**Kick-off: micro servo for model aircraft**

We supply control parts to a large maker of ready-built model aircraft. Its next range of thin-winged models needs a programmable, high-voltage micro servo with metal gears. The customer reopens our price every year. We therefore want bought parts in common sizes that we can quote again, and a factory cost of no more than €30 at 20,000 servos a year.

**Performance at 7.4 V**
- Stall torque 0.294 N m, and 0.074 N m held continuously.
- Speed 545°/s, or 60° in 0.11 s.
- Commanded travel 60° each way. A runaway must not damage the position sensing.
- Free play at the output no more than 1.2°.
- Supply 6.0 to 7.4 V from the receiver. Settings are stored in the servo and changed over the signal wire.

**Fit**
- The servo slides in sideways between two rails, 24 mm apart and 6 mm deep. Four M2 screws hold it, on a pattern of 28.3 x 7 mm.
- The wing bay allows the case a width of 13 mm and a length of 37 mm over the mounting ears. Above the case, the arm has room to swing. The bay allows 24 mm below the rails' top face and 15.5 mm above it, arm and screw included.
- The output takes the customer's arms: 15-tooth, 3.9 mm spline and M2 screw. We supply one arm. Pushrods normally attach 8.5 mm from the axis, but some owners will use inner holes.
- The lead must reach a receiver 150 mm away and end in the usual three-way plug at 2.54 mm pitch. Owners must be able to replace a damaged lead without opening the servo.

**Mass:** no more than 18 g.

**Environment:** wet grass, spray and dust, with vibration from the motor. We claim no immersion class, but water must not reach the electronics or gears.

## Design

## What the wing and the pushrod ask for

At stall, a rod 8.5 mm out sees 294 / 8.5 = 34.6 N. The output shaft must carry that above the case together with the tooth load inside it. The 13 mm width is the hardest limit, because gears, motor and walls all share it.

I choose a flat brushed motor, 10 mm across and 8 mm over its flats. Wound for 7.4 V, it gives 2.9 N mm at stall and 22,000 rpm free. I allow 0.95 for the bridge and lead, 0.55 for gears starting from rest, and 5 N mm for the shaft seal.

- Torque needs a ratio of at least 299 / (2.9 x 0.95 x 0.55) = 197.
- Speed, with 0.94 left after drag, allows at most 22,000 x 6 x 0.94 / 545 = 228. Turning 60° in 0.11 s, with 7 ms of it to run up, lowers that to 22,000 x 6 x 0.94 x 0.103 / 60 = 213.

## Getting 208:1 into 11.8 mm

| Choice | Options | Result |
|---|---|---|
| Number of stages | Three | About 5.9:1 each. A 7-tooth pinion needs a 42-tooth wheel, 12.8 mm across at module 0.3. That leaves no walls within 13 mm |
| | **Four** | 27:7 three times, then 29:8. The largest wheel is 8.94 mm |
| Second gear's axis | On the output axis | A 7-tooth pinion has a 1.71 mm root, so the 1.9 mm shaft end to the sensor cannot pass through. A 12:25 pair would have room, but gives 2.1:1 instead of 3.9:1 |
| | **Own pin above the motor** | Keeps the ratio and leaves the output axis free |
| Position sensing | Magnet and chip on the board | The shaft ends 8.3 mm above the board, so this needs a longer shaft or a second board |
| | **Hollow-shaft potentiometer** | Sits directly on the shaft end |
| Case | All plastic | Poor path for motor heat |
| | All metal | Two more milled pieces, and about twice the mass in the covers |
| | **Metal middle, plastic covers** | Metal where heat and gear positions need it |

The ratio is (27/7)³ x 29/8 = 208. One module throughout lets one cutter form cut every stage, which serves the cost aim. Pinions are shifted by +0.6, since seven teeth need 10/17 = 0.59 to escape undercutting. Wheels are shifted by -0.6, which keeps the centres at 5.1 and 5.55 mm.

The first and third gears share a 1 mm pin. The second turns on a 0.8 mm pin, which stands on a hood over the motor's pinion. Its wheel is a cup hanging round that hood, so the two take little extra height.

## Carrying 68 N on teeth of module 0.3

The last mesh carries 294 / 4.35 = 68 N, so its teeth are 2.9 mm wide and case-hardened. I estimate 330 MPa at their roots, still to be tested. Upstream wheels are 1.4, 0.9 and 0.7 mm wide as the load falls.

Each wheel is pressed onto turned-down pinion teeth. The third wheel carries up to about 95 N mm, so four keys between those teeth take its torque.

The output gear and shaft are one piece, in two ball bearings 12.35 mm apart. Rod and tooth forces can add at the upper one:

34.6 x 19.0 / 12.35 + 72 x 8.35 / 12.35 = 102 N

That is about nine-tenths of the 4 x 7 x 2 bearing's static rating. Its bore also passes over the 3.9 mm spline. The lower bearing is 2 x 6 x 2.3. When rod and tooth forces oppose each other, the lower one sees 34.6 x 6.65 / 12.35 + 72 x 4.0 / 12.35 = 42 N. This bends the 2.5 mm shaft most just under the gear: 42 x 6.9 / 1.53 mm³ = 189 MPa. With the rod in the innermost hole, 4.5 mm out, the bearing sees 58.5 N and the shaft 264 MPa, which the 0.3 mm fillet raises about 1.7 times, to some 450 MPa. The steel's core yields at about 600 MPa, so the shaft carries a stall there too.

A lug on the gear meets two faces in the top cover at ±90°. This stops a runaway before the potentiometer's 220° track ends.

## Heat and position in the middle case

Continuous torque is a quarter of stall, so current is about a quarter and copper heat one sixteenth: 7.4 W / 16 = 0.46 W. The aluminium holds the motor in a bonded pocket and takes this heat to the outside.

The same piece holds the lower bearing and both gear pins. Bearing and second-pin seats lie within a 0.03 mm position zone from the gear pin's seat, which keeps the fine teeth in mesh. The top cover is held to the same zone.

## Pieces and how they are made

| Pieces | Material | Process and what it asks |
|---|---|---|
| Middle case | Aluminium 6061-T6 | Milled in two set-ups, anodised; the upper seats share one set-up |
| Top cover | PA6-GF30 | Moulded with draft; seats left with stock, then bored |
| Bottom cover | PA6-GF30 | Moulded, parted at the seam |
| Horn | PA6-GF30 | Moulded, parted under the arms |
| Motor pinion, first wheel | Brass C360 | Turned and hobbed |
| Second and third wheels | 42CrMo4 | Turned and hobbed; third also broached and hardened |
| Three pinions, output gear | 16MnCr5 | Turned, hobbed, case-hardened, ground |
| Seam rings | Silicone | Compression moulded; one shape fits both seams |
| Label, insulator | PET | Die-cut |
| Board | FR4 | Four layers, assembled and reflowed |

Moulding both covers, and machining only the working faces of the top one, serves the €30 aim. So does brass in the lightly loaded first stage.

Motor, potentiometer, bearings, pins, screws, O-rings and connectors are bought. Bearings, pins and connectors are common sizes. The gears leave room for only 2.7 mm of motor shaft, and a motor with so short a shaft would be a special order. We therefore buy it with its catalogue shaft and cut that to length ourselves, which adds an operation. The hollow potentiometer is a special order, and the 1 x 20 mm screws and smallest O-rings may be too. That weakens our hand when requoting. A question to the buyer: is a special potentiometer acceptable if two makers quote for it?

## Keeping water out while the lead comes off

Each seam has a 0.5 mm silicone cord squeezed to 0.43 mm. O-rings seal the output shaft and the four screw heads. A socket at the output end takes the 170 mm lead. Silicone sealant fills a groove round its sides and underside, and the seam ring crosses its top. The model has no seal yet between plug and socket, or round the pins in the socket's back wall; both ways in have to be closed.

The board lies against the insulated motor end and is soldered directly to the motor's tabs and the potentiometer's pins. There are no loose wires inside. It carries a controller, a MOSFET bridge and a 3.3 V regulator.

## Building and opening it

1. Bond the lower bearing into the middle case and stand both pins in their seats.
2. Mask the motor's front against chips, cut its shaft to 2.7 mm and press on its pinion. Bond the motor in from below, then drop on the first, second and third gears with grease.
3. Insert the output gear with its upper bearing and O-ring. Add the seam ring and top cover.
4. From below, bond in the potentiometer at neutral; the shaft centres it while the epoxy sets.
5. Add the lower ring, then fit and solder the board.
6. Seal the socket, then fit the bottom cover, screw O-rings and four long screws.
7. Add label, horn and lead.

The lead unplugs from outside. The upper bearing is a push fit in the top cover, so the cover comes off for access to the gears. Reaching the board means cutting the socket's sealant.

## Check against the brief

| Target | Verdict |
|---|---|
| 0.294 N m stall | Not shown yet: 2.9 x 0.95 x 208 x 0.55 - 5 = 310 N mm is only 5 % over, on estimated losses, so the torque has to be measured. The horn is to be tested when moist |
| Use of inner arm holes | At stall the upper bearing passes its static rating, but by less than handbooks allow one that stands still; roughness after repeated stalls is to be tested |
| 0.074 N m continuous | To be tested for temperature |
| 545°/s; 60° in 0.11 s | Speed comes to 596°/s, 9 % over on an estimated drag. The time comes to 0.108 s with 7 ms to run up, which leaves only 2 % in hand, so both are to be tested |
| ±60°, safe runaway | Travel met; stops at ±90° lie inside the sensor's track, but a full-speed impact on them is to be tested |
| Free play 1.2° | To be tested; estimated just under 1° |
| 6.0 to 7.4 V, stored settings | Bridge rated 12 V; settings to be tested |
| Rails and screws | Met: body 23 mm long between rails 24 mm apart, holes on 28.3 x 7 mm; socket lies below the rails |
| Width 13, length 37 mm | Met: 11.8 and 33.6 mm |
| 24 mm below, 15.5 mm above | Met: 21.5 and 13.7 mm |
| Spline and M2 screw | Met: 15 teeth at 3.9 mm, M2 thread 4 mm deep |
| Lead | Met: 170 mm over both plugs, about 152 mm of it wire between them, so there is little slack at 150 mm; three-way plug at 2.54 mm pitch; unplugs from outside |
| 18 g | Missed by calculation: 17.1 g of pieces and about 0.9 g of wire in the lead make 18.0 g, and solder, glue and the board's parts come on top. The middle case has to be lightened, and the servo then weighed |
| Spray, dust, vibration | Water: not met yet, as the plug's joint and the pins in the socket's back wall have no seal, and both have to get one. Then all three are to be tested |
| Bought parts in common sizes | Missed in part: the potentiometer is a special order, on which the buyer's answer is awaited; suppliers have to confirm the screws and smallest O-rings |
| €30 | Not costed, which has to be done at 20,000 a year before release; served by moulded covers, brass first stage, one gear module and a shared ring |

Weak spots, all of them open:

- **Inner horn holes.** At 4.5 mm the rod force is 65 N and the upper bearing sees about 150 N, beyond its static rating. Stalling there can dent it. A 4 x 8 mm bearing falls short too, and the seat of a 4 x 9 mm one would bore away the stop faces, as the lug reaches only 4.47 mm from the axis. I keep the present one, rated about 115 N: 115 / 150 = 0.77, and handbooks ask 0.5 of a ball bearing that stands still or turns slowly and needn't run quietly. How rough it gets after repeated stalls is to be tested.
- **Horn.** The arm sees 34.6 x 4.8 / 3.5 mm³ = 47 MPa. Plain nylon carries that when dry, but is close to yield when moist. An arm that gives way can send the aircraft into someone, so the horn is moulded in PA6-GF30, which holds about 100 MPa when moist, twice what the arm sees. Its spline fit needs a new trial in this material.
- **Third pinion's bore.** It is sized before hardening. I estimate that only 0.008 mm of play remains at the tight limit. Hardened bores have to be measured, and honed if they come out tighter.
- **Socket.** Its contacts are rated 1 A and stall draws nearly that. Their heating in a long stall has to be measured; if it is too much, the controller must cut such stalls short.

I won't release the model below before its middle case has been lightened, both ways in at the socket have been closed, the horn's spline fit has been tried, the cost has been worked out and the buyer has answered on the potentiometer.

design.py (build123d, millimetres) builds the pieces and their assembly, and ends with product, the parts list, where each made piece names the folder of its shop programs. Its other words: bodies: what moves as one, the first standing still; joins: how the copies of a body hold; joints: a tree, each at 0 in the pose drawn; stops: copies that meet at the end of a range; couples: gears, screws, belts and cables; cables: drawn only; order: each copy with the way it comes from, and how far; show: about six seconds of the product at work; stands: false if it is held, hung or bolted down; mounted: what a wall, door or bench holds; yearly: how many are made in a year; spec: the ratings, loads, sizes and flows of such a product; drives: what moves each axis; tools: tool points with their payload; tolerances: datums, sizes and fits that matter, by piece. Part 1 of 2:

FILE: design.py
"""Programmable high-voltage micro servo: metal gears, two ball bearings, aluminium middle case, detachable lead."""
import math

from build123d import *


# Case. Heights are from the underside of the bottom cover.
CASE_L, CASE_W, CASE_R = 23, 11.8, 1
LOWER_SEAM, UPPER_SEAM, CASE_H = 6.4, 17.7, 28.6
WALL = 1
DRAFT = 0.6
EDGE_R = 0.3
LIP_H, LIP_PLAY, SEAT_PLAY, LEAD_IN = 0.8, 0.1, 0.03, 0.2  # locating lips: play of the moulded lower one, and of the milled upper one
CORNER_CUT = 2.85  # the rooms' corners are cut off to pass the screws
SCREW_X, SCREW_Y, SCREW_D, SCREW_L = 9.7, 4.1, 1, 20
SCREW_HOLE, SCREW_PILOT, SCREW_PILOT_TOP = 1.1, 0.8, 22.1
SCREWS = [(sx * SCREW_X, sy * SCREW_Y) for sx in (-1, 1) for sy in (-1, 1)]
SEAL_LAND, SEAL_RIM, SEAL_DEPTH = 0.4, WALL + SEAT_PLAY, 0.43  # a seam ring's groove lies between a land outside and a rim that walls the screws off
CORD, CORD_R = 0.5, 0.15  # squeezed 14 %, it fills 85 % of the groove

# Top cover
EAR_SPAN, EAR_Z, EAR_T, EAR_ROOT_R, EAR_EDGE_R = 33.6, 21.5, 2.5, 0.4, 0.2
EAR_HOLE, EAR_HOLE_X, EAR_HOLE_Y = 2.1, 14.15, 3.5
KEYHOLE_D, KEYHOLE_X, KEYHOLE_NECK, KEYHOLE_R = 2.3, 14.5, 2, 0.8
SHOULDER_X, SHOULDER_DROP = 3.6, 1.8
NOSE_X, NOSE_DROP = -8.6, 0.9
PAD_X, PAD_W, PAD_R, PAD_DRAFT = 10.1, 10.4, 0.4, 8
LABEL_X, LABEL_L, LABEL_W, LABEL_R, LABEL_T = 5.5, 5.4, 9.2, 0.5, 0.1
TOWER_D, LOBE_D, TOWER_TOP, WAIST_R, FOOT_R = 10.2, 5.8, 30.3, 0.5, 0.2
BOSS_D, BOSS_TOP = 2.4, 31
SCREW_BOSS_CUT, CEILING, GEAR_GAP = 3.3, 25.35, 0.12
CORING_FROM, CORING_TO, CORING_W, PIN_BOSS_D, BEARING_BOSS_D = -2.8, 8.4, 8.4, 3, 9
POST_D, RIB_T = 2.4, 1  # the ribbed post that holds the second gear's pin
BORING_STOCK = 0.15  # the moulding is left this much for its seats to be bored

# Bottom cover
BOTTOM_R, NOTCH_R, NOTCH_H = 1.6, 1.25, 1.3
BOTTOM_WALL, NOTCH_WALL, LEDGE_X, SIDE_LIP_L, END_LIP_L = 1.5, 0.8, -8.9, 12.5, 2
BOTTOM_CUT = 2.5  # its room's corners stand clear of the motor's can and the insulator
HEAD_CORD, HEAD_GLAND_D, HEAD_GLAND_H = 0.3, 1.68, 0.25

# Middle case
DECK_TOP, DECK_T, SHELF_Z, WELL_WALL = 16.5, 1.7, 11, 1.5
DECK_UNDER = DECK_TOP - DECK_T
POCKET_R, POCKET_PLAY, CHAMBER_CUT, DECK_HOLE = 1.6, 0.08, 3.2, 4.8
HOOD_D, HOOD_BORE, HOOD_ROOF, HOOD_TOP = 4.6, 3.2, 17.7, 19.25  # it arches over the motor's pinion and carries the second gear's pin

# Gear train, 208:1, in grease: module, pinion teeth, wheel teeth, backlash
# The first and third gears share a pin; the second has its own over the motor, which leaves the output axis to the output shaft.
STAGES = [(0.3, 7, 27, 0.04), (0.3, 7, 27, 0.03), (0.3, 7, 27, 0.025), (0.3, 8, 29, 0.015)]
PRESSURE_ANGLE, SHIFT, TOPPING = 20, 0.6, 0.2
CENTRES = [m * (z1 + z2) / 2 for m, z1, z2, _ in STAGES]
RATIOS = [z2 / z1 for _, z1, z2, _ in STAGES]
OUT_X = -6
PIN_X = OUT_X + CENTRES[3]
MOTOR_X = PIN_X + CENTRES[0]
PIN_D, PIN_L, SECOND_PIN_D, SECOND_PIN_L, PIN_SEAT, PIN_END_PLAY = 1, 14, 0.8, 6, 1.2, 0.3
BORE_PLAY, PRESS = (0.03, 0.03, 0.025), 0.02  # before the wheels are pressed on; the third gear's play shows at the horn, the others' is geared down
SEAT_POSITION = 0.03  # the zone for the seats of the output's bearing and the second pin, from the gear pin's
PILOT_POSITION = 0.05  # the same for the seat of the motor's pilot, which is cut from the other side
END_PLAY, WHEEL_GAP = 0.1, 0.3  # all the float on a pin, and the room between wheels that pass over each other
WHEEL_W, WHEEL_BORE = (0.7, 0.9, 1.4), (2, 2, 2.5)  # first, second and third wheel
WHEEL_KEYS, KEYED_BORE = 4, 2.2  # the third wheel's keys, and the bore that they leave
CUP_BORE, CUP_D, CUP_WEB = 5, 6.4, 0.8  # the second wheel is a cup that hangs round the hood
COLLAR_D, COLLAR, TOP_COLLAR = 1.6, 0.2, 0.1  # each pinion ends in plain round thrust collars
MOTOR_PINION_L, MOTOR_PINION_BORE = 1.9, 0.985
SEAT_L = (WHEEL_W[0], CUP_WEB, WHEEL_W[2])
FIRST_WHEEL_Z = DECK_TOP + COLLAR
SECOND_WHEEL_Z = FIRST_WHEEL_Z + WHEEL_W[0] + WHEEL_GAP
CUP_H = HOOD_TOP + COLLAR + CUP_WEB - SECOND_WHEEL_Z
THIRD_WHEEL_Z = SECOND_WHEEL_Z + CUP_H + WHEEL_GAP
OUTPUT_Z = THIRD_WHEEL_Z + WHEEL_W[2] + WHEEL_GAP
POST_Z = OUTPUT_Z
PINION_Z = (DECK_TOP, HOOD_TOP, SECOND_WHEEL_Z + WHEEL_W[1] + END_PLAY)
PINION_L = (PINION_Z[2] - DECK_TOP, POST_Z - END_PLAY - HOOD_TOP, CEILING - END_PLAY - PINION_Z[2])
COLLAR_L = (COLLAR, COLLAR, THIRD_WHEEL_Z - PINION_Z[2])  # the third's reaches down, so that its load enters the pin near the deck

# Output gear, in one piece with its shaft, and its bearings (bore, outside, width)
UPPER_BEARING, LOWER_BEARING = (4, 7, 2), (2, 6, 2.3)
JOURNAL_D, UPPER_SEAT_D, LOWER_SEAT_D = 4.005, 7.01, 6.02  # pressed; a push fit, so that the cover comes off; bonded
LOWER_JOURNAL_D = 1.99  # it slides into its bearing, which is bonded in before it
SHAFT_D, SHAFT_FILLET = 2.5, 0.3  # its shoulder stands on the lower bearing's inner ring, which takes a push on the horn to the deck
SHAFT_END_PLAY = 0.1  # over the upper bearing, which takes a pull
UPPER_BEARING_Z, LOWER_BEARING_Z = 26.7, DECK_TOP - LOWER_BEARING[2]
OUTPUT_W, HUB_D, TRAVEL = 2.9, 4.6, 90
LUG_W, LUG_H, LUG_FILLET = 2.1, 1.4, 1.3
SPLINE_D, SPLINE_ROOT_D, SPLINE_TEETH, SPLINE_LAND = 3.9, 3.35, 15, 4  # the 15-tooth 3.9 mm micro servo spline: straight flanks, lands of 4 degrees
SPLINE_Z, SPLINE_TOP, RELIEF_D, RELIEF_W = 30.8, 33, 3.3, 0.5
SHAFT_CORD, GLAND_D, GLAND_H, TOWER_HOLE = 0.7, 5.05, 0.9, 4.2
KEY_D, KEY_FLAT, KEY_Z, KEY_L = 1.9, 0.6, 11.2, 2.4  # the end that turns the potentiometer, its flat so far from the axis
THREAD_D, THREAD_PITCH, THREAD_DEPTH, TAP_DRILL_DEPTH = 2, 0.4, 4, 4.8
COVER_SEATS = [  # bearing, O-ring and both gear pins: place, diameter, height of the floor
    (OUT_X, UPPER_SEAT_D, UPPER_BEARING_Z + UPPER_BEARING[2] + SHAFT_END_PLAY),
    (OUT_X, GLAND_D, UPPER_BEARING_Z + UPPER_BEARING[2] + GLAND_H),
    (PIN_X, PIN_D, DECK_TOP - PIN_SEAT + PIN_L + PIN_END_PLAY),
    (MOTOR_X, SECOND_PIN_D, HOOD_TOP - PIN_SEAT + SECOND_PIN_L + PIN_END_PLAY),
]
THRUST_PADS = [(PIN_X, CEILING), (MOTOR_X, POST_Z)]  # faced to height, they set the gears' float

# Horn
HORN_Z, HORN_TOP, HORN_T, HORN_HUB_D = 30.7, 35, 1.3, 6.6
HORN_LONG, HORN_SHORT, ARM_ROOT_W, ARM_TIP_W, ARM_FILLET = 20, 18.6, 4.3, 3.7, 1.6
HORN_HOLE, LONG_HOLES, SHORT_HOLES = 0.8, (4.5, 6.5, 8.5), (5.7, 7.7)
RECESS_D, RECESS_H, ARM_EDGE_R = 4.4, 1.1, 0.2
HORN_SCREW_HOLE, HORN_SCREW_L = 2.2, 4

# Motor, to the catalogue sizes of the flat 10 mm can, its shaft cut to length in our works
MOTOR_D, MOTOR_FLATS, MOTOR_L, MOTOR_SHAFT_D, MOTOR_SHAFT_L = 10, 8, 11.8, 1, 2.7
PILOT_D, PILOT_SEAT_D, PILOT_H, PILOT_SEAT_H, REAR_BOSS_H = 3.98, 4, 0.6, 0.7, 0.8
TAB_PITCH, TAB_W, TAB_T, TAB_L, TAB_EYE = 7.2, 1.6, 0.3, 1.5, 0.8
CAN_R, MOTOR_HOLE, MOTOR_HOLE_PITCH, ARMATURE_D = 0.5, 1.4, 7.2, 6.6
INSULATOR_R, INSULATOR_HOLE, INSULATOR_T = 3, 4.2, 0.1

# Potentiometer with a hollow shaft
POT_D, POT_FLATS, POT_H, POT_WALL, WIPER_D, POT_HUB_D = 8.4, 7.6, 2.4, 0.5, 6, 3.2
POT_TOP = SHELF_Z + POT_H
POT_GRIP, POT_FLOAT = 0.02, 0.2  # its slit plastic hub grips the output shaft's flat, and floats along the axis each way
POT_PIN_D, POT_PIN_PITCH, POT_PIN_Y, PIN_TAIL = 0.4, 1.25, 3, 0.4
POCKETS = [(MOTOR_X, MOTOR_D, MOTOR_FLATS, DECK_UNDER), (OUT_X, POT_D, POT_FLATS, POT_TOP)]

# Socket and plug: JST ZH, three ways at 1.5 pitch
ZH_PITCH, SOCKET_W, SOCKET_H, SOCKET_L, SOCKET_PROUD, SOCKET_WALL = 1.5, 6, 3.5, 6, 2.4, 0.5
SOCKET_PLAY, SEALANT = 0.03, 0.2  # the notch's lands hold the socket; a groove between them takes neutral-curing silicone sealant
SOCKET_X, SOCKET_Z = -CASE_L / 2 - SOCKET_PROUD, LOWER_SEAM - SOCKET_H
WINDOW_X, WINDOW_Y, WINDOW_L = SOCKET_PROUD - 0.6, 2.1, 0.6  # from the mouth: where the plug's catches snap in
SOCKET_PIN_X, SOCKET_PIN_D = SOCKET_X + SOCKET_L + 0.6, 0.5

PLUG_W, PLUG_H, PLUG_L, PLUG_FLANGE, PLUG_FLANGE_T = 4.8, 2.3, 4.9, 6, 1
PLUG_AT, PLUG_TURN = (-21.4, 1.8), -7
WIRE_D, LEAD_STRAIGHT = 1.1, 55
COIL_R, COIL_ANGLE, LEAD_TAIL = 5.8, 720, 5
# Receiver plug: three ways at 2.54 pitch
RX_PITCH, RX_W, RX_H, RX_L = 2.54, 7.9, 2.7, 14

# Board: it lies against the motor's end, piloted on its boss, and is soldered to its tabs
BOARD_T, BOARD_INSET = 0.8, BOTTOM_WALL + 0.2
SOCKET_PIN_HOLE, POT_PIN_HOLE, BOSS_HOLE, TAB_SLOT = 0.7, 0.6, 4.05, (1.9, 0.6)
SOCKET_PINS = [(SOCKET_PIN_X, k * ZH_PITCH) for k in (1, 0, -1)]  # ground, supply, signal
POT_PINS = [(OUT_X + k * POT_PIN_PITCH, POT_PIN_Y) for k in (1, 0, -1)]  # 3.3 V, wiper, ground
MOTOR_TABS = [(MOTOR_X + s * TAB_PITCH / 2, 0) for s in (-1, 1)]
BOARD_Z = SOCKET_Z - BOARD_T

ON_BASE, FORWARD = (Align.CENTER, Align.CENTER, Align.MIN), (Align.MIN, Align.CENTER, Align.MIN)


def level(z):
    return Plane.XY.offset(z)


def under(z):
    """The same level, looking down."""
    return Plane((0, 0, z), x_dir=(1, 0, 0), z_dir=(0, 0, -1))


def case_outline(inset=0.0, radius=CASE_R):
    with BuildSketch(mode=Mode.PRIVATE) as outline:
        RectangleRounded(CASE_L - 2 * inset, CASE_W - 2 * inset, radius)
    return outline.sketch


def seal_outline(inset):
    """Runs round the four screws."""
    return case_outline(inset, CASE_L / 2 - SCREW_X - inset)


def room_corners(inset, cut=CORNER_CUT):
    """An octagon that passes inside the four screws."""
    x, y = CASE_L / 2 - inset, CASE_W / 2 - inset
    cut -= (inset - WALL) * (2 - math.sqrt(2))
    return [(x, cut - y), (x, y - cut), (x - cut, y), (cut - x, y), (-x, y - cut), (-x, cut - y), (cut - x, -y), (x - cut, -y)]


def room_outline(inset, radius=POCKET_R, cut=CORNER_CUT):
    with BuildSketch(mode=Mode.PRIVATE) as outline:
        Polygon(*room_corners(inset, cut), align=None)
        if radius:
            fillet(outline.vertices(), radius)
    return outline.sketch


def flatted(diameter, flats, radius=0.0):
    """A circle with two flats, which face along y."""
    with BuildSketch(mode=Mode.PRIVATE) as outline:
        Circle(diameter / 2)
        Rectangle(2 * diameter, flats, mode=Mode.INTERSECT)
        if radius:
            fillet([v for v in outline.vertices() if abs(v.Y) > 0.1], radius)
    return outline.sketch


def key_outline(grip=0.0):
    """A circle with one flat, which faces +x."""
    with BuildSketch(mode=Mode.PRIVATE) as outline:
        Circle(KEY_D / 2)
        with Locations((KEY_FLAT - grip, 0)):
            Rectangle(KEY_D, KEY_D, align=(Align.MIN, Align.CENTER), mode=Mode.SUBTRACT)
    return outline.sketch


def hood_outline():
    """Hollowed on one side, where the first wheel reaches in to the motor's pinion."""
    with BuildSketch(mode=Mode.PRIVATE) as outline:
        with Locations((MOTOR_X, 0)):
            Circle(HOOD_D / 2)
        with Locations((PIN_X, 0)):
            Circle(wheel_d(0) / 2 + GEAR_GAP, mode=Mode.SUBTRACT)
    return outline.sketch


def pocket_outline(x, diameter, flats):
    return Pos(x, 0) * flatted(diameter + 2 * POCKET_PLAY, flats + 2 * POCKET_PLAY, POCKET_R)


def polar(radius, angle):
    return radius * math.cos(math.radians(angle)), radius * math.sin(math.radians(angle))


def tip_d(module, teeth, shift):
    """Pinions are topped, so that their shifted teeth keep a land."""
    return module * (teeth + 2 + 2 * shift - (2 * TOPPING if shift > 0 else 0))


def pinion_of(stage):
    """Module, teeth, shift and backlash. The wheel takes all the backlash of a mesh."""
    return STAGES[stage][0], STAGES[stage][1], SHIFT, 0


def wheel_of(stage):
    return STAGES[stage][0], STAGES[stage][2], -SHIFT, STAGES[stage][3]


def wheel_d(stage):
    return tip_d(*wheel_of(stage)[:3])


def gear_outline(module, teeth, shift, backlash):
    """Involute spur teeth, the first one on +x."""
    alpha = math.radians(PRESSURE_ANGLE)
    base, tip, root = module * teeth / 2 * math.cos(alpha), tip_d(module, teeth, shift) / 2, module * (teeth / 2 - 1.25 + shift)
    foot = max(base, root)

    def flank(radius, side):
        roll = math.acos(min(base / radius, 1))
        half = (math.pi / 2 + 2 * shift * math.tan(alpha) - backlash / module) / teeth + math.tan(alpha) - alpha - math.tan(roll) + roll
        return polar(radius, side * math.degrees(half))

    with BuildSketch(mode=Mode.PRIVATE) as tooth:
        with BuildLine():
            for side in (-1, 1):
                for start, end in ((foot, (3 * foot + tip) / 4), ((3 * foot + tip) / 4, tip)):
                    ThreePointArc(*[flank(r, side) for r in (start, (3 * start + 2 * end) / 5, end)])
            ThreePointArc(flank(tip, -1), (tip, 0), flank(tip, 1))
            Polyline(flank(foot, -1), flank(0.9 * root, -1), flank(0.9 * root, 1), flank(foot, 1))
        make_face()
    with BuildSketch(mode=Mode.PRIVATE) as outline:
        Circle(root)
        with PolarLocations(0, teeth):
            add(tooth.sketch)
    return outline.sketch


def keyed_bore_outline():
    """The third wheel's bore. Its keys have the form of the gaps between the pinion's stubs, which stand in line with a gap of the wheel's teeth."""
    with BuildSketch(mode=Mode.PRIVATE) as gaps:
        Circle(WHEEL_BORE[2] / 2)
        add(gear_outline(*pinion_of(3)), rotation=-180 / STAGES[2][2], mode=Mode.SUBTRACT)
    with BuildSketch(mode=Mode.PRIVATE) as outline:
        Circle(WHEEL_BORE[2] / 2)
        with PolarLocations(0, WHEEL_KEYS):
            add(gaps.faces().sort_by(Axis.X)[-1], mode=Mode.SUBTRACT)
    return outline.sketch


def spline_corners():
    """A tooth lies on +x."""
    pitch, half = 360 / SPLINE_TEETH, SPLINE_LAND / 2
    tooth = [(SPLINE_ROOT_D, half - pitch / 2), (SPLINE_D, -half), (SPLINE_D, half), (SPLINE_ROOT_D, pitch / 2 - half)]
    return [polar(diameter / 2, k * pitch + angle) for k in range(SPLINE_TEETH) for diameter, angle in tooth]


def spline_outline():
    with BuildSketch(mode=Mode.PRIVATE) as outline:
        Polygon(*spline_corners(), align=None)
    return outline.sketch


def edges_at(builder, z):
    return builder.edges().filter_by_position(Axis.Z, z - 0.001, z + 0.001).filter_by(lambda e: e.bounding_box().size.Z < 0.001)


def top_cover_moulding():
    """Origin in the middle of the upper seam. The mould parts under the ears."""
    ear, top, tower, ceiling, post, seat = (z - UPPER_SEAM for z in (EAR_Z, CASE_H, TOWER_TOP, CEILING, POST_Z, UPPER_BEARING_Z + SHAFT_END_PLAY))
    end, gear_room = CASE_L / 2, wheel_d(3) / 2 + GEAR_GAP
    with BuildPart() as cover:
        # Body, its top falling to both ends
        extrude(level(ear) * case_outline(), amount=top - ear, taper=DRAFT)
        with BuildSketch(Plane.XZ):
            Polygon((SHOULDER_X, top), (end, top - SHOULDER_DROP), (end, top), align=None)
            Polygon((NOSE_X, top), (-end, top), (-end, top - NOSE_DROP), align=None)
        extrude(amount=CASE_W, both=True, mode=Mode.SUBTRACT)
        rim = [e for f in cover.faces() if abs(f.normal_at().Z) < 0.1 for e in f.edges() if e.bounding_box().min.Z > ear + 1]
        fillet(rim, EDGE_R)

        # Mounting ears, blended into the end walls, their upper edges rounded
        with BuildPart(mode=Mode.PRIVATE) as roots:
            add(cover.part)
            with Locations((0, 0, ear)):
                Box(EAR_SPAN, CASE_W + 2, EAR_T, align=ON_BASE)
            fillet(edges_at(roots, ear + EAR_T).filter_by(lambda e: abs(e.center().X) < end and abs(e.center().Y) < CASE_W / 2), EAR_ROOT_R)
            with Locations((0, 0, ear)):
                Box(CASE_L + 2 * EAR_ROOT_R, CASE_W - 2 * (EAR_EDGE_R + 0.05), 2 * EAR_T, align=ON_BASE, mode=Mode.INTERSECT)
        with BuildPart(mode=Mode.ADD) as ears:
            with BuildSketch(level(ear)):
                RectangleRounded(EAR_SPAN, CASE_W, CASE_R)
            extrude(amount=EAR_T, taper=DRAFT)
            with BuildSketch(level(ear)):
                with Locations((-KEYHOLE_X, 0), (KEYHOLE_X, 0)):
                    Circle(KEYHOLE_D / 2)
                with Locations(Pos(KEYHOLE_X, 0), Rot(0, 0, 180) * Pos(KEYHOLE_X, 0)):
                    Rectangle(EAR_SPAN / 2 - KEYHOLE_X + 1, KEYHOLE_NECK, align=(Align.MIN, Align.CENTER))
            extrude(amount=EAR_T, mode=Mode.SUBTRACT)
            fillet([e for e in ears.edges() if abs(e.center().X) > EAR_SPAN / 2 - 0.1 and abs(abs(e.center().Y) - KEYHOLE_NECK / 2) < 0.01], KEYHOLE_R)
            fillet(edges_at(ears, ear + EAR_T), EAR_EDGE_R)
            with GridLocations(2 * EAR_HOLE_X, 2 * EAR_HOLE_Y, 2, 2):
                Hole(EAR_HOLE / 2)
        add(roots.part)
        extrude(under(ear) * case_outline(), amount=ear, taper=DRAFT)

        # Level pad for the label
        with BuildPart(mode=Mode.ADD) as pad:
            with BuildSketch(under(top)):
                with Locations((PAD_X / 2, 0)):
                    RectangleRounded(PAD_X, PAD_W, PAD_R)
            extrude(amount=SHOULDER_DROP)
            draft(pad.faces().filter_by(lambda f: abs(f.normal_at().Z) < 0.1), level(top), PAD_DRAFT)
            fillet(edges_at(pad, top), EDGE_R - 0.1)
        with BuildSketch(level(top)):
            with Locations((LABEL_X, 0)):
                RectangleRounded(LABEL_L + 0.2, LABEL_W + 0.2, LABEL_R)
        extrude(amount=-LABEL_T, mode=Mode.SUBTRACT)

        # Bearing tower, lobe and pin boss, blended into the top
        with BuildPart(mode=Mode.ADD) as crown:
            with BuildSketch(level(top - NOSE_DROP)):
                with Locations((OUT_X, 0)):
                    Circle(TOWER_D / 2)
                with Locations((PIN_X, 0)):
                    Circle(LOBE_D / 2)
            extrude(amount=tower - top + NOSE_DROP)
            fillet(crown.edges().filter_by(Axis.Z).filter_by(lambda e: abs(e.center().Y) > 1), WAIST_R)
            fillet(edges_at(crown, tower), EDGE_R)
            with Locations((PIN_X, 0, tower)):
                Cylinder(BOSS_D / 2, BOSS_TOP - TOWER_TOP, align=ON_BASE)
            fillet(edges_at(crown, BOSS_TOP - UPPER_SEAM), EDGE_R)
        tower_walls = [f for f in cover.faces() if abs(f.normal_at().Z) < 0.001 and f.bounding_box().max.Z > top + 1]
        fillet([e for f in tower_walls for e in f.edges() if e.bounding_box().max.Z < top + 0.01], FOOT_R)

        # Gear room, relieved for the output gear; the corners left standing are the screws' bosses
        extrude(room_outline(WALL + 0.05, cut=SCREW_BOSS_CUT), amount=ceiling, taper=DRAFT, mode=Mode.SUBTRACT)
        with Locations((OUT_X, 0)):
            Cone(gear_room + 0.07, gear_room, ceiling, align=ON_BASE, mode=Mode.SUBTRACT)
        with Locations(*SCREWS):
            Cylinder(SCREW_PILOT / 2, SCREW_PILOT_TOP - UPPER_SEAM, align=ON_BASE, mode=Mode.SUBTRACT)

        # Coring round the bosses of pin and bearing
        with BuildSketch(level(ceiling)) as coring:
            with Locations(((CORING_FROM + CORING_TO) / 2, 0)):
                Rectangle(CORING_TO - CORING_FROM, CORING_W)
            for x, diameter in ((PIN_X, PIN_BOSS_D), (OUT_X, BEARING_BOSS_D)):
                with Locations((x, 0)):
                    Circle(diameter / 2, mode=Mode.SUBTRACT)
            fillet([v for v in coring.vertices() if abs(v.Y) > 1], 0.45)
        extrude(amount=top - ceiling - WALL - LABEL_T, mode=Mode.SUBTRACT)
        fillet(edges_at(cover, top - WALL - LABEL_T).filter_by(lambda e: CORING_FROM - 0.1 < e.center().X < CORING_TO + 0.1), EDGE_R)

        # Post of the second gear's pin, ribbed to three walls, and stock on both thrust pads
        with BuildPart(mode=Mode.ADD):
            with BuildSketch(under(top - WALL)):
                with Locations((MOTOR_X, 0)):
                    Circle(POST_D / 2)
                    Rectangle(RIB_T, CASE_W - WALL)
                    Rectangle(end - WALL / 2 - MOTOR_X, RIB_T, align=(Align.MIN, Align.CENTER))
            extrude(amount=top - WALL - post, taper=DRAFT)
            with Locations((CORING_TO + WALL, 0, top - SHOULDER_DROP - WALL)):
                Box(end, WALL, top, align=FORWARD, mode=Mode.SUBTRACT)
        with Locations(*[(x, 0, z - UPPER_SEAM - BORING_STOCK) for x, z in THRUST_PADS]):
            Cylinder(POST_D / 2 - LEAD_IN, BORING_STOCK, align=ON_BASE)

        # Track of the stop lug, with the bearing's lead-in: its two ends are the stops
        bore, mouth = UPPER_SEAT_D / 2 - BORING_STOCK, BORING_STOCK + LEAD_IN
        with BuildPart(mode=Mode.SUBTRACT):
            with Locations((OUT_X, 0, ceiling)):
                Cylinder(gear_room, seat - ceiling, align=ON_BASE)
            with Locations((OUT_X, 0, seat)):
                Cone(bore + mouth, bore, mouth, align=ON_BASE)
            split(bisect_by=Plane.YZ.offset(OUT_X + LUG_W / 2), keep=Keep.BOTTOM)

        # Cored for bearing, O-ring and gear pin, each with a lead-in, and for the shaft
        gland = seat + UPPER_BEARING[2] - BORING_STOCK
        for x, radius, start, stop in ((OUT_X, bore, ceiling, gland), (OUT_X, GLAND_D / 2 - BORING_STOCK, gland, gland + GLAND_H),
                                       (PIN_X, PIN_D / 2 - BORING_STOCK, ceiling - BORING_STOCK, DECK_TOP - PIN_SEAT + PIN_L - UPPER_SEAM)):
            with Locations((x, 0, start)):
                Cylinder(radius, stop - start, align=ON_BASE, mode=Mode.SUBTRACT)
                Cone(radius + mouth, radius, mouth + BORING_STOCK, align=ON_BASE, mode=Mode.SUBTRACT)
        with Locations((OUT_X, 0, ceiling)):
            Cylinder(TOWER_HOLE / 2, tower - ceiling, align=ON_BASE, mode=Mode.SUBTRACT)
    return cover.part


def make_top_cover():
    """Seats, thrust pads and rebates are cut in one set-up: the gears' centres and float, and the ring's squeeze, need 0.02."""
    with BuildPart() as cover:
        add(top_cover_moulding())
        extrude(seal_outline(SEAL_LAND), amount=SEAL_DEPTH, mode=Mode.SUBTRACT)
        extrude(room_outline(WALL, cut=SCREW_BOSS_CUT), amount=LIP_H + LEAD_IN, mode=Mode.SUBTRACT)
        with Locations(*[(x, 0, z - UPPER_SEAM - BORING_STOCK) for x, z in THRUST_PADS]):
            Cylinder(POST_D / 2, BORING_STOCK, align=ON_BASE, mode=Mode.SUBTRACT)
        for x, diameter, top in COVER_SEATS:
            with Locations((x, 0)):
                Cylinder(diameter / 2, top - UPPER_SEAM, align=ON_BASE, mode=Mode.SUBTRACT)
    return cover.part


def make_middle_case():
    """Origin in the middle of the lower seam. The gear deck is part of it."""
    seam, deck, roof, shelf, hood = (z - LOWER_SEAM for z in (UPPER_SEAM, DECK_TOP, DECK_UNDER, SHELF_Z, HOOD_TOP))
    with BuildPart() as case:
        extrude(case_outline(), amount=seam)

        # From above: rim of the seam ring, the cover's lip, and the gear well with the hood standing in it
        extrude(level(seam) * seal_outline(SEAL_RIM), amount=SEAL_DEPTH)
        extrude(level(seam) * room_outline(WALL + SEAT_PLAY, cut=SCREW_BOSS_CUT), amount=LIP_H)
        chamfer(edges_at(case, seam + LIP_H), LEAD_IN)
        extrude(level(deck) * room_outline(WELL_WALL, cut=SCREW_BOSS_CUT), amount=hood - deck, mode=Mode.SUBTRACT)
        extrude(level(deck) * hood_outline(), amount=hood - deck)

        # Seats of the lower bearing and both pins
        with Locations((OUT_X, 0, deck)):
            CounterBoreHole(DECK_HOLE / 2, LOWER_SEAT_D / 2, LOWER_BEARING[2])
        chamfer(edges_at(case, deck).filter_by(GeomType.CIRCLE).filter_by(lambda e: e.is_closed), LEAD_IN)
        with Locations((PIN_X, 0, deck)):
            Hole(PIN_D / 2, PIN_SEAT)
        with Locations((MOTOR_X, 0, hood)):
            Hole(SECOND_PIN_D / 2, PIN_SEAT)

        # From below: rebate of the seam ring, chamber, keyed pockets, the motor's pilot and pinion, screw holes
        extrude(seal_outline(SEAL_LAND), amount=SEAL_DEPTH, mode=Mode.SUBTRACT)
        extrude(room_outline(WALL, cut=CHAMBER_CUT), amount=shelf, mode=Mode.SUBTRACT)
        for x, diameter, flats, top in POCKETS:
            extrude(pocket_outline(x, diameter, flats), amount=top - LOWER_SEAM, mode=Mode.SUBTRACT)
        with Locations((MOTOR_X, 0, roof)):
            Cylinder(PILOT_SEAT_D / 2, PILOT_SEAT_H, align=ON_BASE, mode=Mode.SUBTRACT)
            Cylinder(HOOD_BORE / 2, HOOD_ROOF - DECK_UNDER, align=ON_BASE, mode=Mode.SUBTRACT)
        with Locations(*SCREWS):
            Hole(SCREW_HOLE / 2)
    return case.part


def make_bottom_cover():
    """Origin in the middle of the underside. The mould parts at the seam."""
    with BuildPart() as cover:
        extrude(under(LOWER_SEAM) * case_outline(), amount=LOWER_SEAM, taper=DRAFT)
        fillet(edges_at(cover, 0), BOTTOM_R)

        # Rim of the seam ring, and lips along the sides and the far end
        extrude(level(LOWER_SEAM) * seal_outline(SEAL_RIM), amount=SEAL_DEPTH)
        rim = LOWER_SEAM + LIP_H
        with BuildSketch(level(LOWER_SEAM)):
            Rectangle(SIDE_LIP_L, CASE_W - 2 * (WALL + LIP_PLAY))
            Rectangle(CASE_L - 2 * (WALL + LIP_PLAY), END_LIP_L)
        extrude(amount=LIP_H)
        chamfer(edges_at(cover, rim), LEAD_IN)

        # Room, with bosses over the corner notches and a ledge for the board under the socket, all clear of the solder joints
        with BuildPart(mode=Mode.SUBTRACT) as room:
            extrude(under(rim) * room_outline(BOTTOM_WALL, 1, BOTTOM_CUT), amount=rim - WALL, taper=DRAFT)
            fillet(edges_at(room, WALL), EDGE_R)
            with Locations(*SCREWS):
                Cylinder(NOTCH_R + NOTCH_WALL, BOARD_Z - LIP_PLAY, align=ON_BASE, mode=Mode.SUBTRACT)
        with Locations((LEDGE_X, 0, WALL)):
            Box(CASE_L / 2 - WALL + LEDGE_X, SOCKET_W / 2, BOARD_Z - WALL, align=(Align.MAX, Align.CENTER, Align.MIN))

        # Notch for the socket, and the sealant's groove round it
        with Locations((SOCKET_X, 0, SOCKET_Z)):
            Box(SOCKET_L + 1, SOCKET_W + 2 * SOCKET_PLAY, rim, align=FORWARD, mode=Mode.SUBTRACT)
        with Locations((SEAL_LAND - CASE_L / 2, 0, SOCKET_Z - SEALANT)):
            Box(SEAL_RIM - SEAL_LAND, SOCKET_W + 2 * SEALANT, rim, align=FORWARD, mode=Mode.SUBTRACT)

        # Corner notches for the screw heads, glands of their O-rings, screw holes
        with BuildSketch():
            for x, y in SCREWS:
                with Locations((x + math.copysign(NOTCH_R, x), y + math.copysign(NOTCH_R, y))):
                    RectangleRounded(4 * NOTCH_R, 4 * NOTCH_R, NOTCH_R)
        extrude(amount=NOTCH_H, mode=Mode.SUBTRACT)
        with Locations(*[(x, y, NOTCH_H) for x, y in SCREWS]):
            Cylinder(HEAD_GLAND_D / 2, HEAD_GLAND_H, align=ON_BASE, mode=Mode.SUBTRACT)
            Cylinder(SCREW_HOLE / 2, rim, align=ON_BASE, mode=Mode.SUBTRACT)
    return cover.part


def make_horn():
    """Origin under the hub. The mould parts under the arms."""
    top = HORN_TOP - HORN_Z
    with BuildPart() as horn:
        with BuildSketch(level(top - HORN_T)) as cross:
            for span, turn in ((HORN_LONG, 0), (HORN_SHORT, 90)):
                tip = (span - ARM_TIP_W) / 2
                with BuildSketch(mode=Mode.PRIVATE) as arm:
                    with BuildLine():
                        Polyline((tip, ARM_TIP_W / 2), (0, ARM_ROOT_W / 2), (0, -ARM_ROOT_W / 2), (tip, -ARM_TIP_W / 2))
                        ThreePointArc((tip, -ARM_TIP_W / 2), (span / 2, 0), (tip, ARM_TIP_W / 2))
                    make_face()
                with PolarLocations(0, 2, turn):
                    add(arm.sketch)
            fillet([v for v in cross.vertices() if 1 < abs(v.X) < ARM_ROOT_W and 1 < abs(v.Y) < ARM_ROOT_W], ARM_FILLET)
        extrude(amount=HORN_T)
        fillet(edges_at(horn, top), ARM_EDGE_R)
        Cone(HORN_HUB_D / 2 - 0.03, HORN_HUB_D / 2, top - HORN_T, align=ON_BASE)
        extrude(spline_outline(), amount=SPLINE_TOP - HORN_Z, mode=Mode.SUBTRACT)
        Cone(SPLINE_D / 2 + LEAD_IN, SPLINE_ROOT_D / 2 - 0.05, 2 * LEAD_IN, align=ON_BASE, mode=Mode.SUBTRACT)
        with Locations((0, 0, top)):
            CounterBoreHole(HORN_SCREW_HOLE / 2, RECESS_D / 2, RECESS_H)
        with Locations(*[(s * r, 0) for r in LONG_HOLES for s in (-1, 1)], *[(0, s * r) for r in SHORT_HOLES for s in (-1, 1)]):
            Hole(HORN_HOLE / 2)
    return horn.part


def make_label():
    with BuildPart() as label:
        with BuildSketch():
            RectangleRounded(LABEL_L, LABEL_W, LABEL_R)
        extrude(amount=LABEL_T)
    return label.part


def make_insulator():
    """Covers the whole of the motor's end; its boss and tabs pass through."""
    with BuildPart() as film:
        with BuildSketch():
            RectangleRounded(MOTOR_D, MOTOR_FLATS, INSULATOR_R)
            Circle(INSULATOR_HOLE / 2, mode=Mode.SUBTRACT)
            with GridLocations(TAB_PITCH, 0, 2, 1):
                SlotOverall(*TAB_SLOT, rotation=90, mode=Mode.SUBTRACT)
        extrude(amount=INSULATOR_T)
    return film.part


def make_seam_ring():
    """A rounded square cord, moulded to the shape of the rim that it hugs."""
    with BuildPart() as ring:
        path = seal_outline(SEAL_RIM - CORD / 2).wire()
        with BuildSketch(Plane(path @ 0, x_dir=(0, 0, 1), z_dir=path % 0)):
            RectangleRounded(CORD, CORD, CORD_R)
        sweep(path=path)
    return ring.part


def make_motor_pinion():
    with BuildPart() as pinion:
        extrude(gear_outline(*pinion_of(0)), amount=MOTOR_PINION_L)
        Hole(MOTOR_PINION_BORE / 2)
    return pinion.part


def pinion_bore(gear):
    return (PIN_D, SECOND_PIN_D, PIN_D)[gear] + BORE_PLAY[gear]


def compound_pinion(gear):
    """Its teeth are turned down over the collar: the wheel is pressed onto the stubs."""
    with BuildPart() as pinion:
        extrude(gear_outline(*pinion_of(gear + 1)), amount=PINION_L[gear])
        with BuildSketch():
            Circle(WHEEL_BORE[gear])
            Circle((WHEEL_BORE[gear] + PRESS) / 2, mode=Mode.SUBTRACT)
        extrude(amount=COLLAR_L[gear] + SEAT_L[gear], mode=Mode.SUBTRACT)
        for end, length in ((level(0), COLLAR_L[gear]), (under(PINION_L[gear]), TOP_COLLAR)):
            with BuildSketch(end):
                Circle(WHEEL_BORE[gear])
                Circle(COLLAR_D / 2, mode=Mode.SUBTRACT)
            extrude(amount=length, mode=Mode.SUBTRACT)
        Hole(pinion_bore(gear) / 2)
    return pinion.part


def compound_wheel(gear, bore):
    with BuildPart() as wheel:
        extrude(gear_outline(*wheel_of(gear)), amount=WHEEL_W[gear])
        with Locations((0, 0, WHEEL_W[gear])):
            CounterSinkHole(bore / 2, WHEEL_BORE[gear] / 2 + LEAD_IN / 2, counter_sink_angle=90)
    return wheel.part


def make_first_pinion():
    return compound_pinion(0)


def make_second_pinion():
    return compound_pinion(1)


def make_third_pinion():
    return compound_pinion(2)


def make_first_wheel():
    return compound_wheel(0, WHEEL_BORE[0])


def make_second_wheel():
    """Its teeth lie low, round the hood; its web, over the hood, is pressed on the pinion."""
    with BuildPart() as wheel:
        extrude(gear_outline(*wheel_of(1)), amount=WHEEL_W[1])
        Cylinder(CUP_D / 2, CUP_H, align=ON_BASE)
        Cylinder(CUP_BORE / 2, CUP_H - CUP_WEB, align=ON_BASE, mode=Mode.SUBTRACT)
        with Locations((0, 0, CUP_H)):
            Hole(WHEEL_BORE[1] / 2)
    return wheel.part


def make_third_wheel():
    """The lands of the pinion's stubs centre and hold it; its keys, between the stubs, carry the torque."""
    with BuildPart() as wheel:
        add(compound_wheel(2, KEYED_BORE))
        extrude(keyed_bore_outline(), amount=WHEEL_W[2], mode=Mode.SUBTRACT)
    return wheel.part


def make_output_gear():
    """Origin under the teeth; the stop lug, three teeth wide, lies on +x."""
    key, journal, foot, shoulder, spline, top = (z - OUTPUT_Z for z in (KEY_Z, LOWER_BEARING_Z, DECK_TOP, UPPER_BEARING_Z, SPLINE_Z, SPLINE_TOP))
    with BuildPart() as gear:
        extrude(gear_outline(*wheel_of(3)), amount=OUTPUT_W + LUG_H)
        with BuildSketch(level(OUTPUT_W)) as waste:
            Circle(wheel_d(3))
            Circle(HUB_D / 2, mode=Mode.SUBTRACT)
            Rectangle(2 * wheel_d(3), LUG_W, align=(Align.MIN, Align.CENTER), mode=Mode.SUBTRACT)
            fillet([v for v in waste.vertices() if 0 < v.X < HUB_D / 2], LUG_FILLET)
        extrude(amount=LUG_H, mode=Mode.SUBTRACT)

        # Upward: shoulder and journal of the upper bearing, relief, spline, thread
        Cylinder(HUB_D / 2, shoulder, align=ON_BASE)
        Cylinder(JOURNAL_D / 2, spline - RELIEF_W, align=ON_BASE)
        Cylinder(RELIEF_D / 2, spline, align=ON_BASE)
        extrude(level(spline) * spline_outline(), amount=top - spline)
        with Locations((0, 0, top)):
            Hole(THREAD_D / 2, THREAD_DEPTH)
            Hole((THREAD_D - THREAD_PITCH) / 2, TAP_DRILL_DEPTH)

        # Downward: shaft, journal of the lower bearing, and the flatted end for the potentiometer
        with Locations((0, 0, foot)):
            Cylinder(SHAFT_D / 2, -foot, align=ON_BASE)
        fillet(edges_at(gear, 0).filter_by(lambda e: e.is_closed), SHAFT_FILLET)
        with Locations((0, 0, journal)):
            Cylinder(LOWER_JOURNAL_D / 2, foot - journal, align=ON_BASE)
        with Locations((0, 0, key)):
            Cylinder(KEY_D / 2, journal - key, align=ON_BASE)
        chamfer(edges_at(gear, key), 2 * LEAD_IN)
        with Locations((KEY_FLAT, 0, key)):
            Box(KEY_D, KEY_D, KEY_L, align=FORWARD, mode=Mode.SUBTRACT)
    return gear.part


def make_board():
    """The bare board, underside on z = 0."""
    with BuildPart() as board:
        extrude(room_outline(BOARD_INSET, 0), amount=BOARD_T)
        with BuildSketch():
            with Locations(*SOCKET_PINS):
                Circle(SOCKET_PIN_HOLE / 2)
            with Locations(*POT_PINS):
                Circle(POT_PIN_HOLE / 2)
            with Locations(*MOTOR_TABS):
                SlotOverall(*TAB_SLOT, rotation=90)
            with Locations((MOTOR_X, 0)):
                Circle(BOSS_HOLE / 2)
        extrude(amount=BOARD_T, mode=Mode.SUBTRACT)
    return board.part


# Bought parts


def make_motor_stator():
    """Can, magnets and end cap; origin in the front face."""
    with BuildPart() as can:
        extrude(flatted(MOTOR_D, MOTOR_FLATS, CAN_R), amount=-MOTOR_L)
        chamfer(edges_at(can, 0), EDGE_R)
        Cylinder(PILOT_D / 2, PILOT_H, align=ON_BASE)
        with Locations((0, 0, -MOTOR_L - REAR_BOSS_H)):
            Cylinder(PILOT_D / 2, REAR_BOSS_H, align=ON_BASE)
        with Locations(*[(s * TAB_PITCH / 2, 0, -MOTOR_L - TAB_L) for s in (-1, 1)]):
            Box(TAB_T, TAB_W, TAB_L, align=ON_BASE)
            with Locations((0, 0, TAB_EYE - 0.1)):
                Cylinder(TAB_EYE / 2, TAB_T, rotation=(0, 90, 0), mode=Mode.SUBTRACT)
        with GridLocations(MOTOR_HOLE_PITCH, 0, 2, 1):
            Hole(MOTOR_HOLE / 2, 0.8)
        with Locations((0, 0, 1 - MOTOR_L)):
            Cylinder(ARMATURE_D / 2 + 0.2, MOTOR_L - 2, align=ON_BASE, mode=Mode.SUBTRACT)
        with Locations((0, 0, -MOTOR_L)):
            Cylinder(MOTOR_SHAFT_D / 2 + 0.02, MOTOR_L + PILOT_H, align=ON_BASE, mode=Mode.SUBTRACT)
    return can.part


def make_motor_rotor():
    """Shaft, three-pole armature and commutator; origin in the motor's front face."""
    with BuildPart() as rotor:
        with BuildSketch(level(4 - MOTOR_L)):
            Circle(ARMATURE_D / 2)
            with PolarLocations(ARMATURE_D / 2, 3):
                SlotOverall(4, 1, mode=Mode.SUBTRACT)
        extrude(amount=MOTOR_L - 6)
        with Locations((0, 0, 1.05 - MOTOR_L)):
            Cylinder(1, MOTOR_L - 2.1, align=ON_BASE)
        with Locations((0, 0, 0.05 - MOTOR_L)):
            Cylinder(MOTOR_SHAFT_D / 2, MOTOR_L + MOTOR_SHAFT_L - 0.05, align=ON_BASE)
    return rotor.part


def make_pot_body():
    """Origin in the face that lies under the deck; its three pins reach through the board."""
    foot = BOARD_Z - PIN_TAIL - POT_TOP
    with BuildPart() as body:
        extrude(flatted(POT_D, POT_FLATS, POCKET_R), amount=-POT_H)
        chamfer(edges_at(body, 0), EDGE_R)
        Hole(POT_HUB_D / 2 + 0.05)
        with Locations((0, 0, POT_WALL - POT_H)):
            Cylinder(WIPER_D / 2 + 0.2, POT_H - 2 * POT_WALL, align=ON_BASE, mode=Mode.SUBTRACT)
        with Locations(*[(x - OUT_X, y, foot) for x, y in POT_PINS]):
            Cylinder(POT_PIN_D / 2, -POT_H - foot, align=ON_BASE)
    return body.part


def make_pot_shaft():
    """Hollow, with the wiper's disc round it; it carries no load."""
    with BuildPart() as shaft:
        with Locations((0, 0, -POT_H / 2)):
            Cylinder(POT_HUB_D / 2, POT_H)
            Cylinder(WIPER_D / 2, POT_H - 2 * (POT_WALL + POT_FLOAT))
        extrude(key_outline(POT_GRIP), amount=-POT_H, mode=Mode.SUBTRACT)
        with Locations((0, 0, -EDGE_R)):
            Cone(KEY_FLAT, KEY_D / 2 + LEAD_IN, EDGE_R, align=ON_BASE, mode=Mode.SUBTRACT)
    return shaft.part


def bearing_ring(size, outer):
    bore, outside, width = size
    split = bore + 0.25 * (outside - bore)
    with BuildPart() as ring:
        Cylinder(outside / 2 if outer else split / 2, width, align=ON_BASE)
        if outer:
            chamfer(ring.edges().filter_by(GeomType.CIRCLE), 0.08)
        Hole(split / 2 + 0.02 if outer else bore / 2)
    return ring.part


def gear_pin(diameter, length):
    with BuildPart() as pin:
        Cylinder(diameter / 2, length, align=ON_BASE)
        chamfer(pin.edges().filter_by(GeomType.CIRCLE), diameter / 10)
    return pin.part


def screw(diameter, length, head_d, head_h, point):
    """Pan head with a cross recess; origin under the head."""
    with BuildPart() as part:
        with BuildSketch(Plane.XZ):
            with BuildLine():
                Polyline((0, head_h), (0, -length), (point[0] / 2, -length), (diameter / 2, point[1] - length), (diameter / 2, 0), (head_d / 2, 0), (head_d / 2, 0.45 * head_h))
                RadiusArc((head_d / 2, 0.45 * head_h), (0.3 * head_d, head_h), -0.7 * head_h)
                Line((0.3 * head_d, head_h), (0, head_h))
            make_face()
        revolve(axis=Axis.Z)
        for plane in (Plane.XZ, Plane.YZ):
            with BuildSketch(plane):
                Polygon((-0.29 * head_d, head_h), (-0.08 * head_d, 0.25 * head_h), (0.08 * head_d, 0.25 * head_h), (0.29 * head_d, head_h), align=None)
            extrude(amount=0.065 * head_d, both=True, mode=Mode.SUBTRACT)
    return part.part


def o_ring(bore, cord):
    with BuildPart() as ring:
        Torus((bore + cord) / 2, cord / 2)
    return ring.part


def make_socket():
    """JST ZH side-entry header; origin under the middle of its mouth, which faces -x."""
    pin_z, pin_x = SOCKET_H / 2, SOCKET_PIN_X - SOCKET_X
    with BuildPart() as socket:
        Box(SOCKET_L, SOCKET_W, SOCKET_H, align=FORWARD)
        with Locations((0, 0, SOCKET_WALL)):
            Box(PLUG_L - PLUG_FLANGE_T, SOCKET_W - 2 * SOCKET_WALL, SOCKET_H - 2 * SOCKET_WALL, align=FORWARD, mode=Mode.SUBTRACT)
        with Locations((0, 0, SOCKET_H - SOCKET_WALL - 0.6)):
            Box(1.5, SOCKET_W, 0.6, align=FORWARD, mode=Mode.SUBTRACT)  # slots for the plug's keys
        with Locations(*[(WINDOW_X, s * WINDOW_Y, SOCKET_H - SOCKET_WALL) for s in (-1, 1)]):
            Box(WINDOW_L, 0.7, SOCKET_WALL, align=FORWARD, mode=Mode.SUBTRACT)  # windows for its catches
        for _, y in SOCKET_PINS:
            with Locations((1.2, y, pin_z - SOCKET_PIN_D / 2)):
                Box(pin_x - 1.2, SOCKET_PIN_D, SOCKET_PIN_D, align=FORWARD)
            with Locations((pin_x, y, -BOARD_T - PIN_TAIL)):
                Cylinder(SOCKET_PIN_D / 2 + 0.01, BOARD_T + PIN_TAIL + pin_z + SOCKET_PIN_D / 2, align=ON_BASE)
    return socket.part


def make_servo_plug():
    """JST ZH housing; origin under the middle of its wire end."""
    with BuildPart() as plug:
        Box(PLUG_FLANGE_T, PLUG_FLANGE, PLUG_H + 0.4, align=FORWARD)
        Box(PLUG_L, PLUG_W, PLUG_H, align=FORWARD)
        with Locations((PLUG_FLANGE_T, 0, PLUG_H - 0.45)):
            Box(1.3, PLUG_FLANGE - 0.2, 0.45, align=FORWARD)  # keys
        with Locations(*[(PLUG_FLANGE_T + WINDOW_X + 0.1, s * WINDOW_Y, PLUG_H) for s in (-1, 1)]):
            Box(WINDOW_L - 0.2, 0.5, 0.25, align=FORWARD)  # catches
        for k in (-1, 0, 1):
            with Locations((0, k * ZH_PITCH, (PLUG_H - WIRE_D) / 2)):
                Box(2, WIRE_D + 0.05, WIRE_D + 0.05, align=FORWARD, mode=Mode.SUBTRACT)
            with Locations((2, k * ZH_PITCH, PLUG_H / 2 - 0.3)):
                Box(PLUG_L, 0.6, 0.6, align=FORWARD, mode=Mode.SUBTRACT)
    return plug.part


def make_receiver_plug():
    """Origin under the middle of its wire end; the key runs along the signal side."""
    with BuildPart() as plug:
        Box(RX_L, RX_W, RX_H, align=FORWARD)
        with Locations((RX_L / 2, RX_W / 2 + 0.5, 0)):
            Box(RX_L / 2, 1, 0.8, align=FORWARD)
        for k in (-1, 0, 1):
            with Locations((0, k * RX_PITCH, 0.45)):
                Box(RX_L - 1, 1.8, RX_H - 0.9, align=FORWARD, mode=Mode.SUBTRACT)
            with Locations((0, k * RX_PITCH, RX_H / 2 - 0.45)):
                Box(RX_L, 0.9, 0.9, align=FORWARD, mode=Mode.SUBTRACT)
            with Locations((RX_L / 2, k * RX_PITCH, RX_H / 2)):
                Box(3, 1.4, RX_H, align=FORWARD, mode=Mode.SUBTRACT)  # windows of the contacts' barbs
    return plug.part


def round_bend(place, radius, angle):
    """Carries a place along the lead round a bend whose centre lies to its side."""
    return place * Pos(0, radius) * Rot(0, 0, angle) * Pos(0, -radius)


PLUG_PLACE = Pos(*PLUG_AT) * Rot(0, 0, PLUG_TURN)
COIL_PLACE = PLUG_PLACE * Pos(-LEAD_STRAIGHT, 0)
RX_PLACE = round_bend(COIL_PLACE, -COIL_R, 180 - PLUG_TURN) * Pos(-LEAD_TAIL, 0)


def facing(teeth, angle, gap=False):
    """Turns a gear so that a tooth, or a gap, points at that angle."""
    return Rot(0, 0, angle + gap * 180 / teeth)

if __name__ == "__main__":
    case_screw = screw(SCREW_D, SCREW_L, 1.9, 0.83, (0.2, 0.8))
    horn_screw = screw(THREAD_D, HORN_SCREW_L, 3.5, 1.3, (1.5, 0.24))
    head_ring, seam_ring, flip = o_ring(SCREW_D, HEAD_CORD), make_seam_ring(), Rot(180, 0, 0)
    assembly = Compound(children=[
        Pos(0, 0, LOWER_SEAM) * make_middle_case(),  # Middle case-1
        Pos(0, 0, UPPER_SEAM) * make_top_cover(),  # Top cover-1
        Pos(0, 0, 0) * make_bottom_cover(),  # Bottom cover-1
        Pos(LABEL_X, 0, CASE_H - LABEL_T) * make_label(),  # Label-1
        *[Pos(0, 0, z) * seam_ring for z in (LOWER_SEAM + SEAL_DEPTH / 2, UPPER_SEAM + SEAL_DEPTH / 2)],  # Seam ring
        *[Pos(x, y, NOTCH_H) * flip * case_screw for x, y in SCREWS],  # Case screw
        *[Pos(x, y, NOTCH_H + HEAD_GLAND_H / 2) * head_ring for x, y in SCREWS],  # Screw O-ring
        Pos(MOTOR_X, 0, DECK_UNDER) * make_motor_stator(),  # Motor stator-1
        Pos(MOTOR_X, 0, DECK_UNDER) * make_motor_rotor(),  # Motor rotor-1
        Pos(MOTOR_X, 0, DECK_UNDER - MOTOR_L - INSULATOR_T) * make_insulator(),  # Insulator-1
        Pos(OUT_X, 0, POT_TOP) * make_pot_body(),  # Potentiometer body-1
        Pos(OUT_X, 0, POT_TOP) * Rot(0, 0, 180) * make_pot_shaft(),  # Potentiometer shaft-1
        Pos(0, 0, BOARD_Z) * make_board(),  # Board-1
        Pos(SOCKET_X, 0, SOCKET_Z) * make_socket(),  # Socket-1
        Pos(PIN_X, 0, DECK_TOP - PIN_SEAT) * gear_pin(PIN_D, PIN_L),  # Gear pin-1
        Pos(MOTOR_X, 0, HOOD_TOP - PIN_SEAT) * gear_pin(SECOND_PIN_D, SECOND_PIN_L),  # Second gear pin-1
        Pos(MOTOR_X, 0, DECK_UNDER + MOTOR_SHAFT_L - MOTOR_PINION_L) * facing(STAGES[0][1], 180) * make_motor_pinion(),  # Motor pinion-1
        Pos(PIN_X, 0, FIRST_WHEEL_Z) * facing(STAGES[0][2], 0, gap=True) * make_first_wheel(),  # First wheel-1
        Pos(PIN_X, 0, PINION_Z[0]) * facing(STAGES[1][1], 0) * make_first_pinion(),  # First pinion-1
        Pos(MOTOR_X, 0, SECOND_WHEEL_Z) * facing(STAGES[1][2], 180, gap=True) * make_second_wheel(),  # Second wheel-1
        Pos(MOTOR_X, 0, PINION_Z[1]) * facing(STAGES[2][1], 180) * make_second_pinion(),  # Second pinion-1
        Pos(PIN_X, 0, THIRD_WHEEL_Z) * facing(STAGES[2][2], 0, gap=True) * make_third_wheel(),  # Third wheel-1
        Pos(PIN_X, 0, PINION_Z[2]) * facing(STAGES[3][1], 180) * make_third_pinion(),  # Third pinion-1
        Pos(OUT_X, 0, OUTPUT_Z) * facing(STAGES[3][2], 180) * make_output_gear(),  # Output gear-1
        Pos(OUT_X, 0, LOWER_BEARING_Z) * bearing_ring(LOWER_BEARING, outer=True),  # Lower bearing outer ring-1
        Pos(OUT_X, 0, LOWER_BEARING_Z) * bearing_ring(LOWER_BEARING, outer=False),  # Lower bearing inner ring-1
        Pos(OUT_X, 0, UPPER_BEARING_Z) * bearing_ring(UPPER_BEARING, outer=True),  # Upper bearing outer ring-1
        Pos(OUT_X, 0, UPPER_BEARING_Z) * bearing_ring(UPPER_BEARING, outer=False),  # Upper bearing inner ring-1
        Pos(OUT_X, 0, UPPER_BEARING_Z + UPPER_BEARING[2] + GLAND_H / 2) * o_ring(UPPER_BEARING[0], SHAFT_CORD),  # Output O-ring-1
        Pos(OUT_X, 0, HORN_Z) * Rot(0, 0, 180) * make_horn(),  # Horn-1
        Pos(OUT_X, 0, HORN_TOP - RECESS_H) * horn_screw,  # Horn screw-1
        PLUG_PLACE * make_servo_plug(),  # Servo plug-1
        RX_PLACE * Rot(0, 0, 180) * make_receiver_plug(),  # Receiver plug-1
    ])


def made(folder, material, finish):
    return {"folder": folder, "material": material, "finish": finish}


def bought(name, material, finish, grams, **more):
    return {"bought": name, "material": material, "finish": finish, "grams": grams, **more}


def lead_wire(side, colour):
    """From the servo plug along the floor, round the coil and back into the receiver plug."""
    floor, rise = WIRE_D / 2, 1.1 * WIRE_D / 360
    way = [PLUG_PLACE * Pos(x, side * ZH_PITCH, PLUG_H / 2) for x in (1.8, -1)] + [PLUG_PLACE * Pos(-9, side * WIRE_D, floor)]
    way += [round_bend(COIL_PLACE, COIL_R, -turn) * Pos(0, side * WIRE_D, floor + rise * turn) for turn in range(0, COIL_ANGLE + 1, 45)]
    way += [round_bend(COIL_PLACE, -COIL_R, turn) * Pos(0, side * WIRE_D, floor + rise * (COIL_ANGLE - 2 * turn)) for turn in range(45, 181, 45)]
    way += [RX_PLACE * Pos(x, side * RX_PITCH, RX_H / 2) for x in (1, -5)]
    return {"d": WIRE_D, "finish": f"{colour} plastic", "through": [["case", list(p.position), list(-p.x_axis.direction)] for p in way]}


def gear_centres(origin, pin_z, bearing_z, bearing_seat_d, second_pin_z, *more):
    """Every mesh has a gear on the gear pin, so its seat is the datum of the others. origin: the height of the piece's own."""
    seam, pin, bearing = [0, (CASE_W - SEAL_LAND) / 2, UPPER_SEAM - origin], [PIN_X, 0, pin_z - origin], [OUT_X, 0, bearing_z - origin]
    seats = (bearing, bearing_seat_d), ([MOTOR_X, 0, second_pin_z - origin], SECOND_PIN_D)
    return {"datums": [seam, pin, bearing], "features": [{"at": at, "d": diameter, "position": SEAT_POSITION} for at, diameter in seats] + list(more)}


PILOT_SEAT = {"at": [MOTOR_X, 0, DECK_UNDER + PILOT_SEAT_H / 2 - LOWER_SEAM], "d": PILOT_SEAT_D, "size": "H7", "position": PILOT_POSITION}
MOTOR = "brushed DC motor 10 x 8 x 11.8 with neodymium magnets and catalogue shaft, wound for 7.4 V: 22000 rpm, stall 2.9 N mm at 1 A"
POT = "servo potentiometer 5 kOhm, 220 degrees, with a hollow shaft and board pins"
UPPER, LOWER = "ball bearing MR74 4 x 7 x 2", "ball bearing 692 2 x 6 x 2.3"
STALL = 0.294  # N m at 7.4 V
BLACK, GEAR_STEEL = "#1c1c1e plastic", "case-hardening steel 16MnCr5"

product = {
    "name": "Programmable high-voltage micro servo",
    "yearly": 20000,
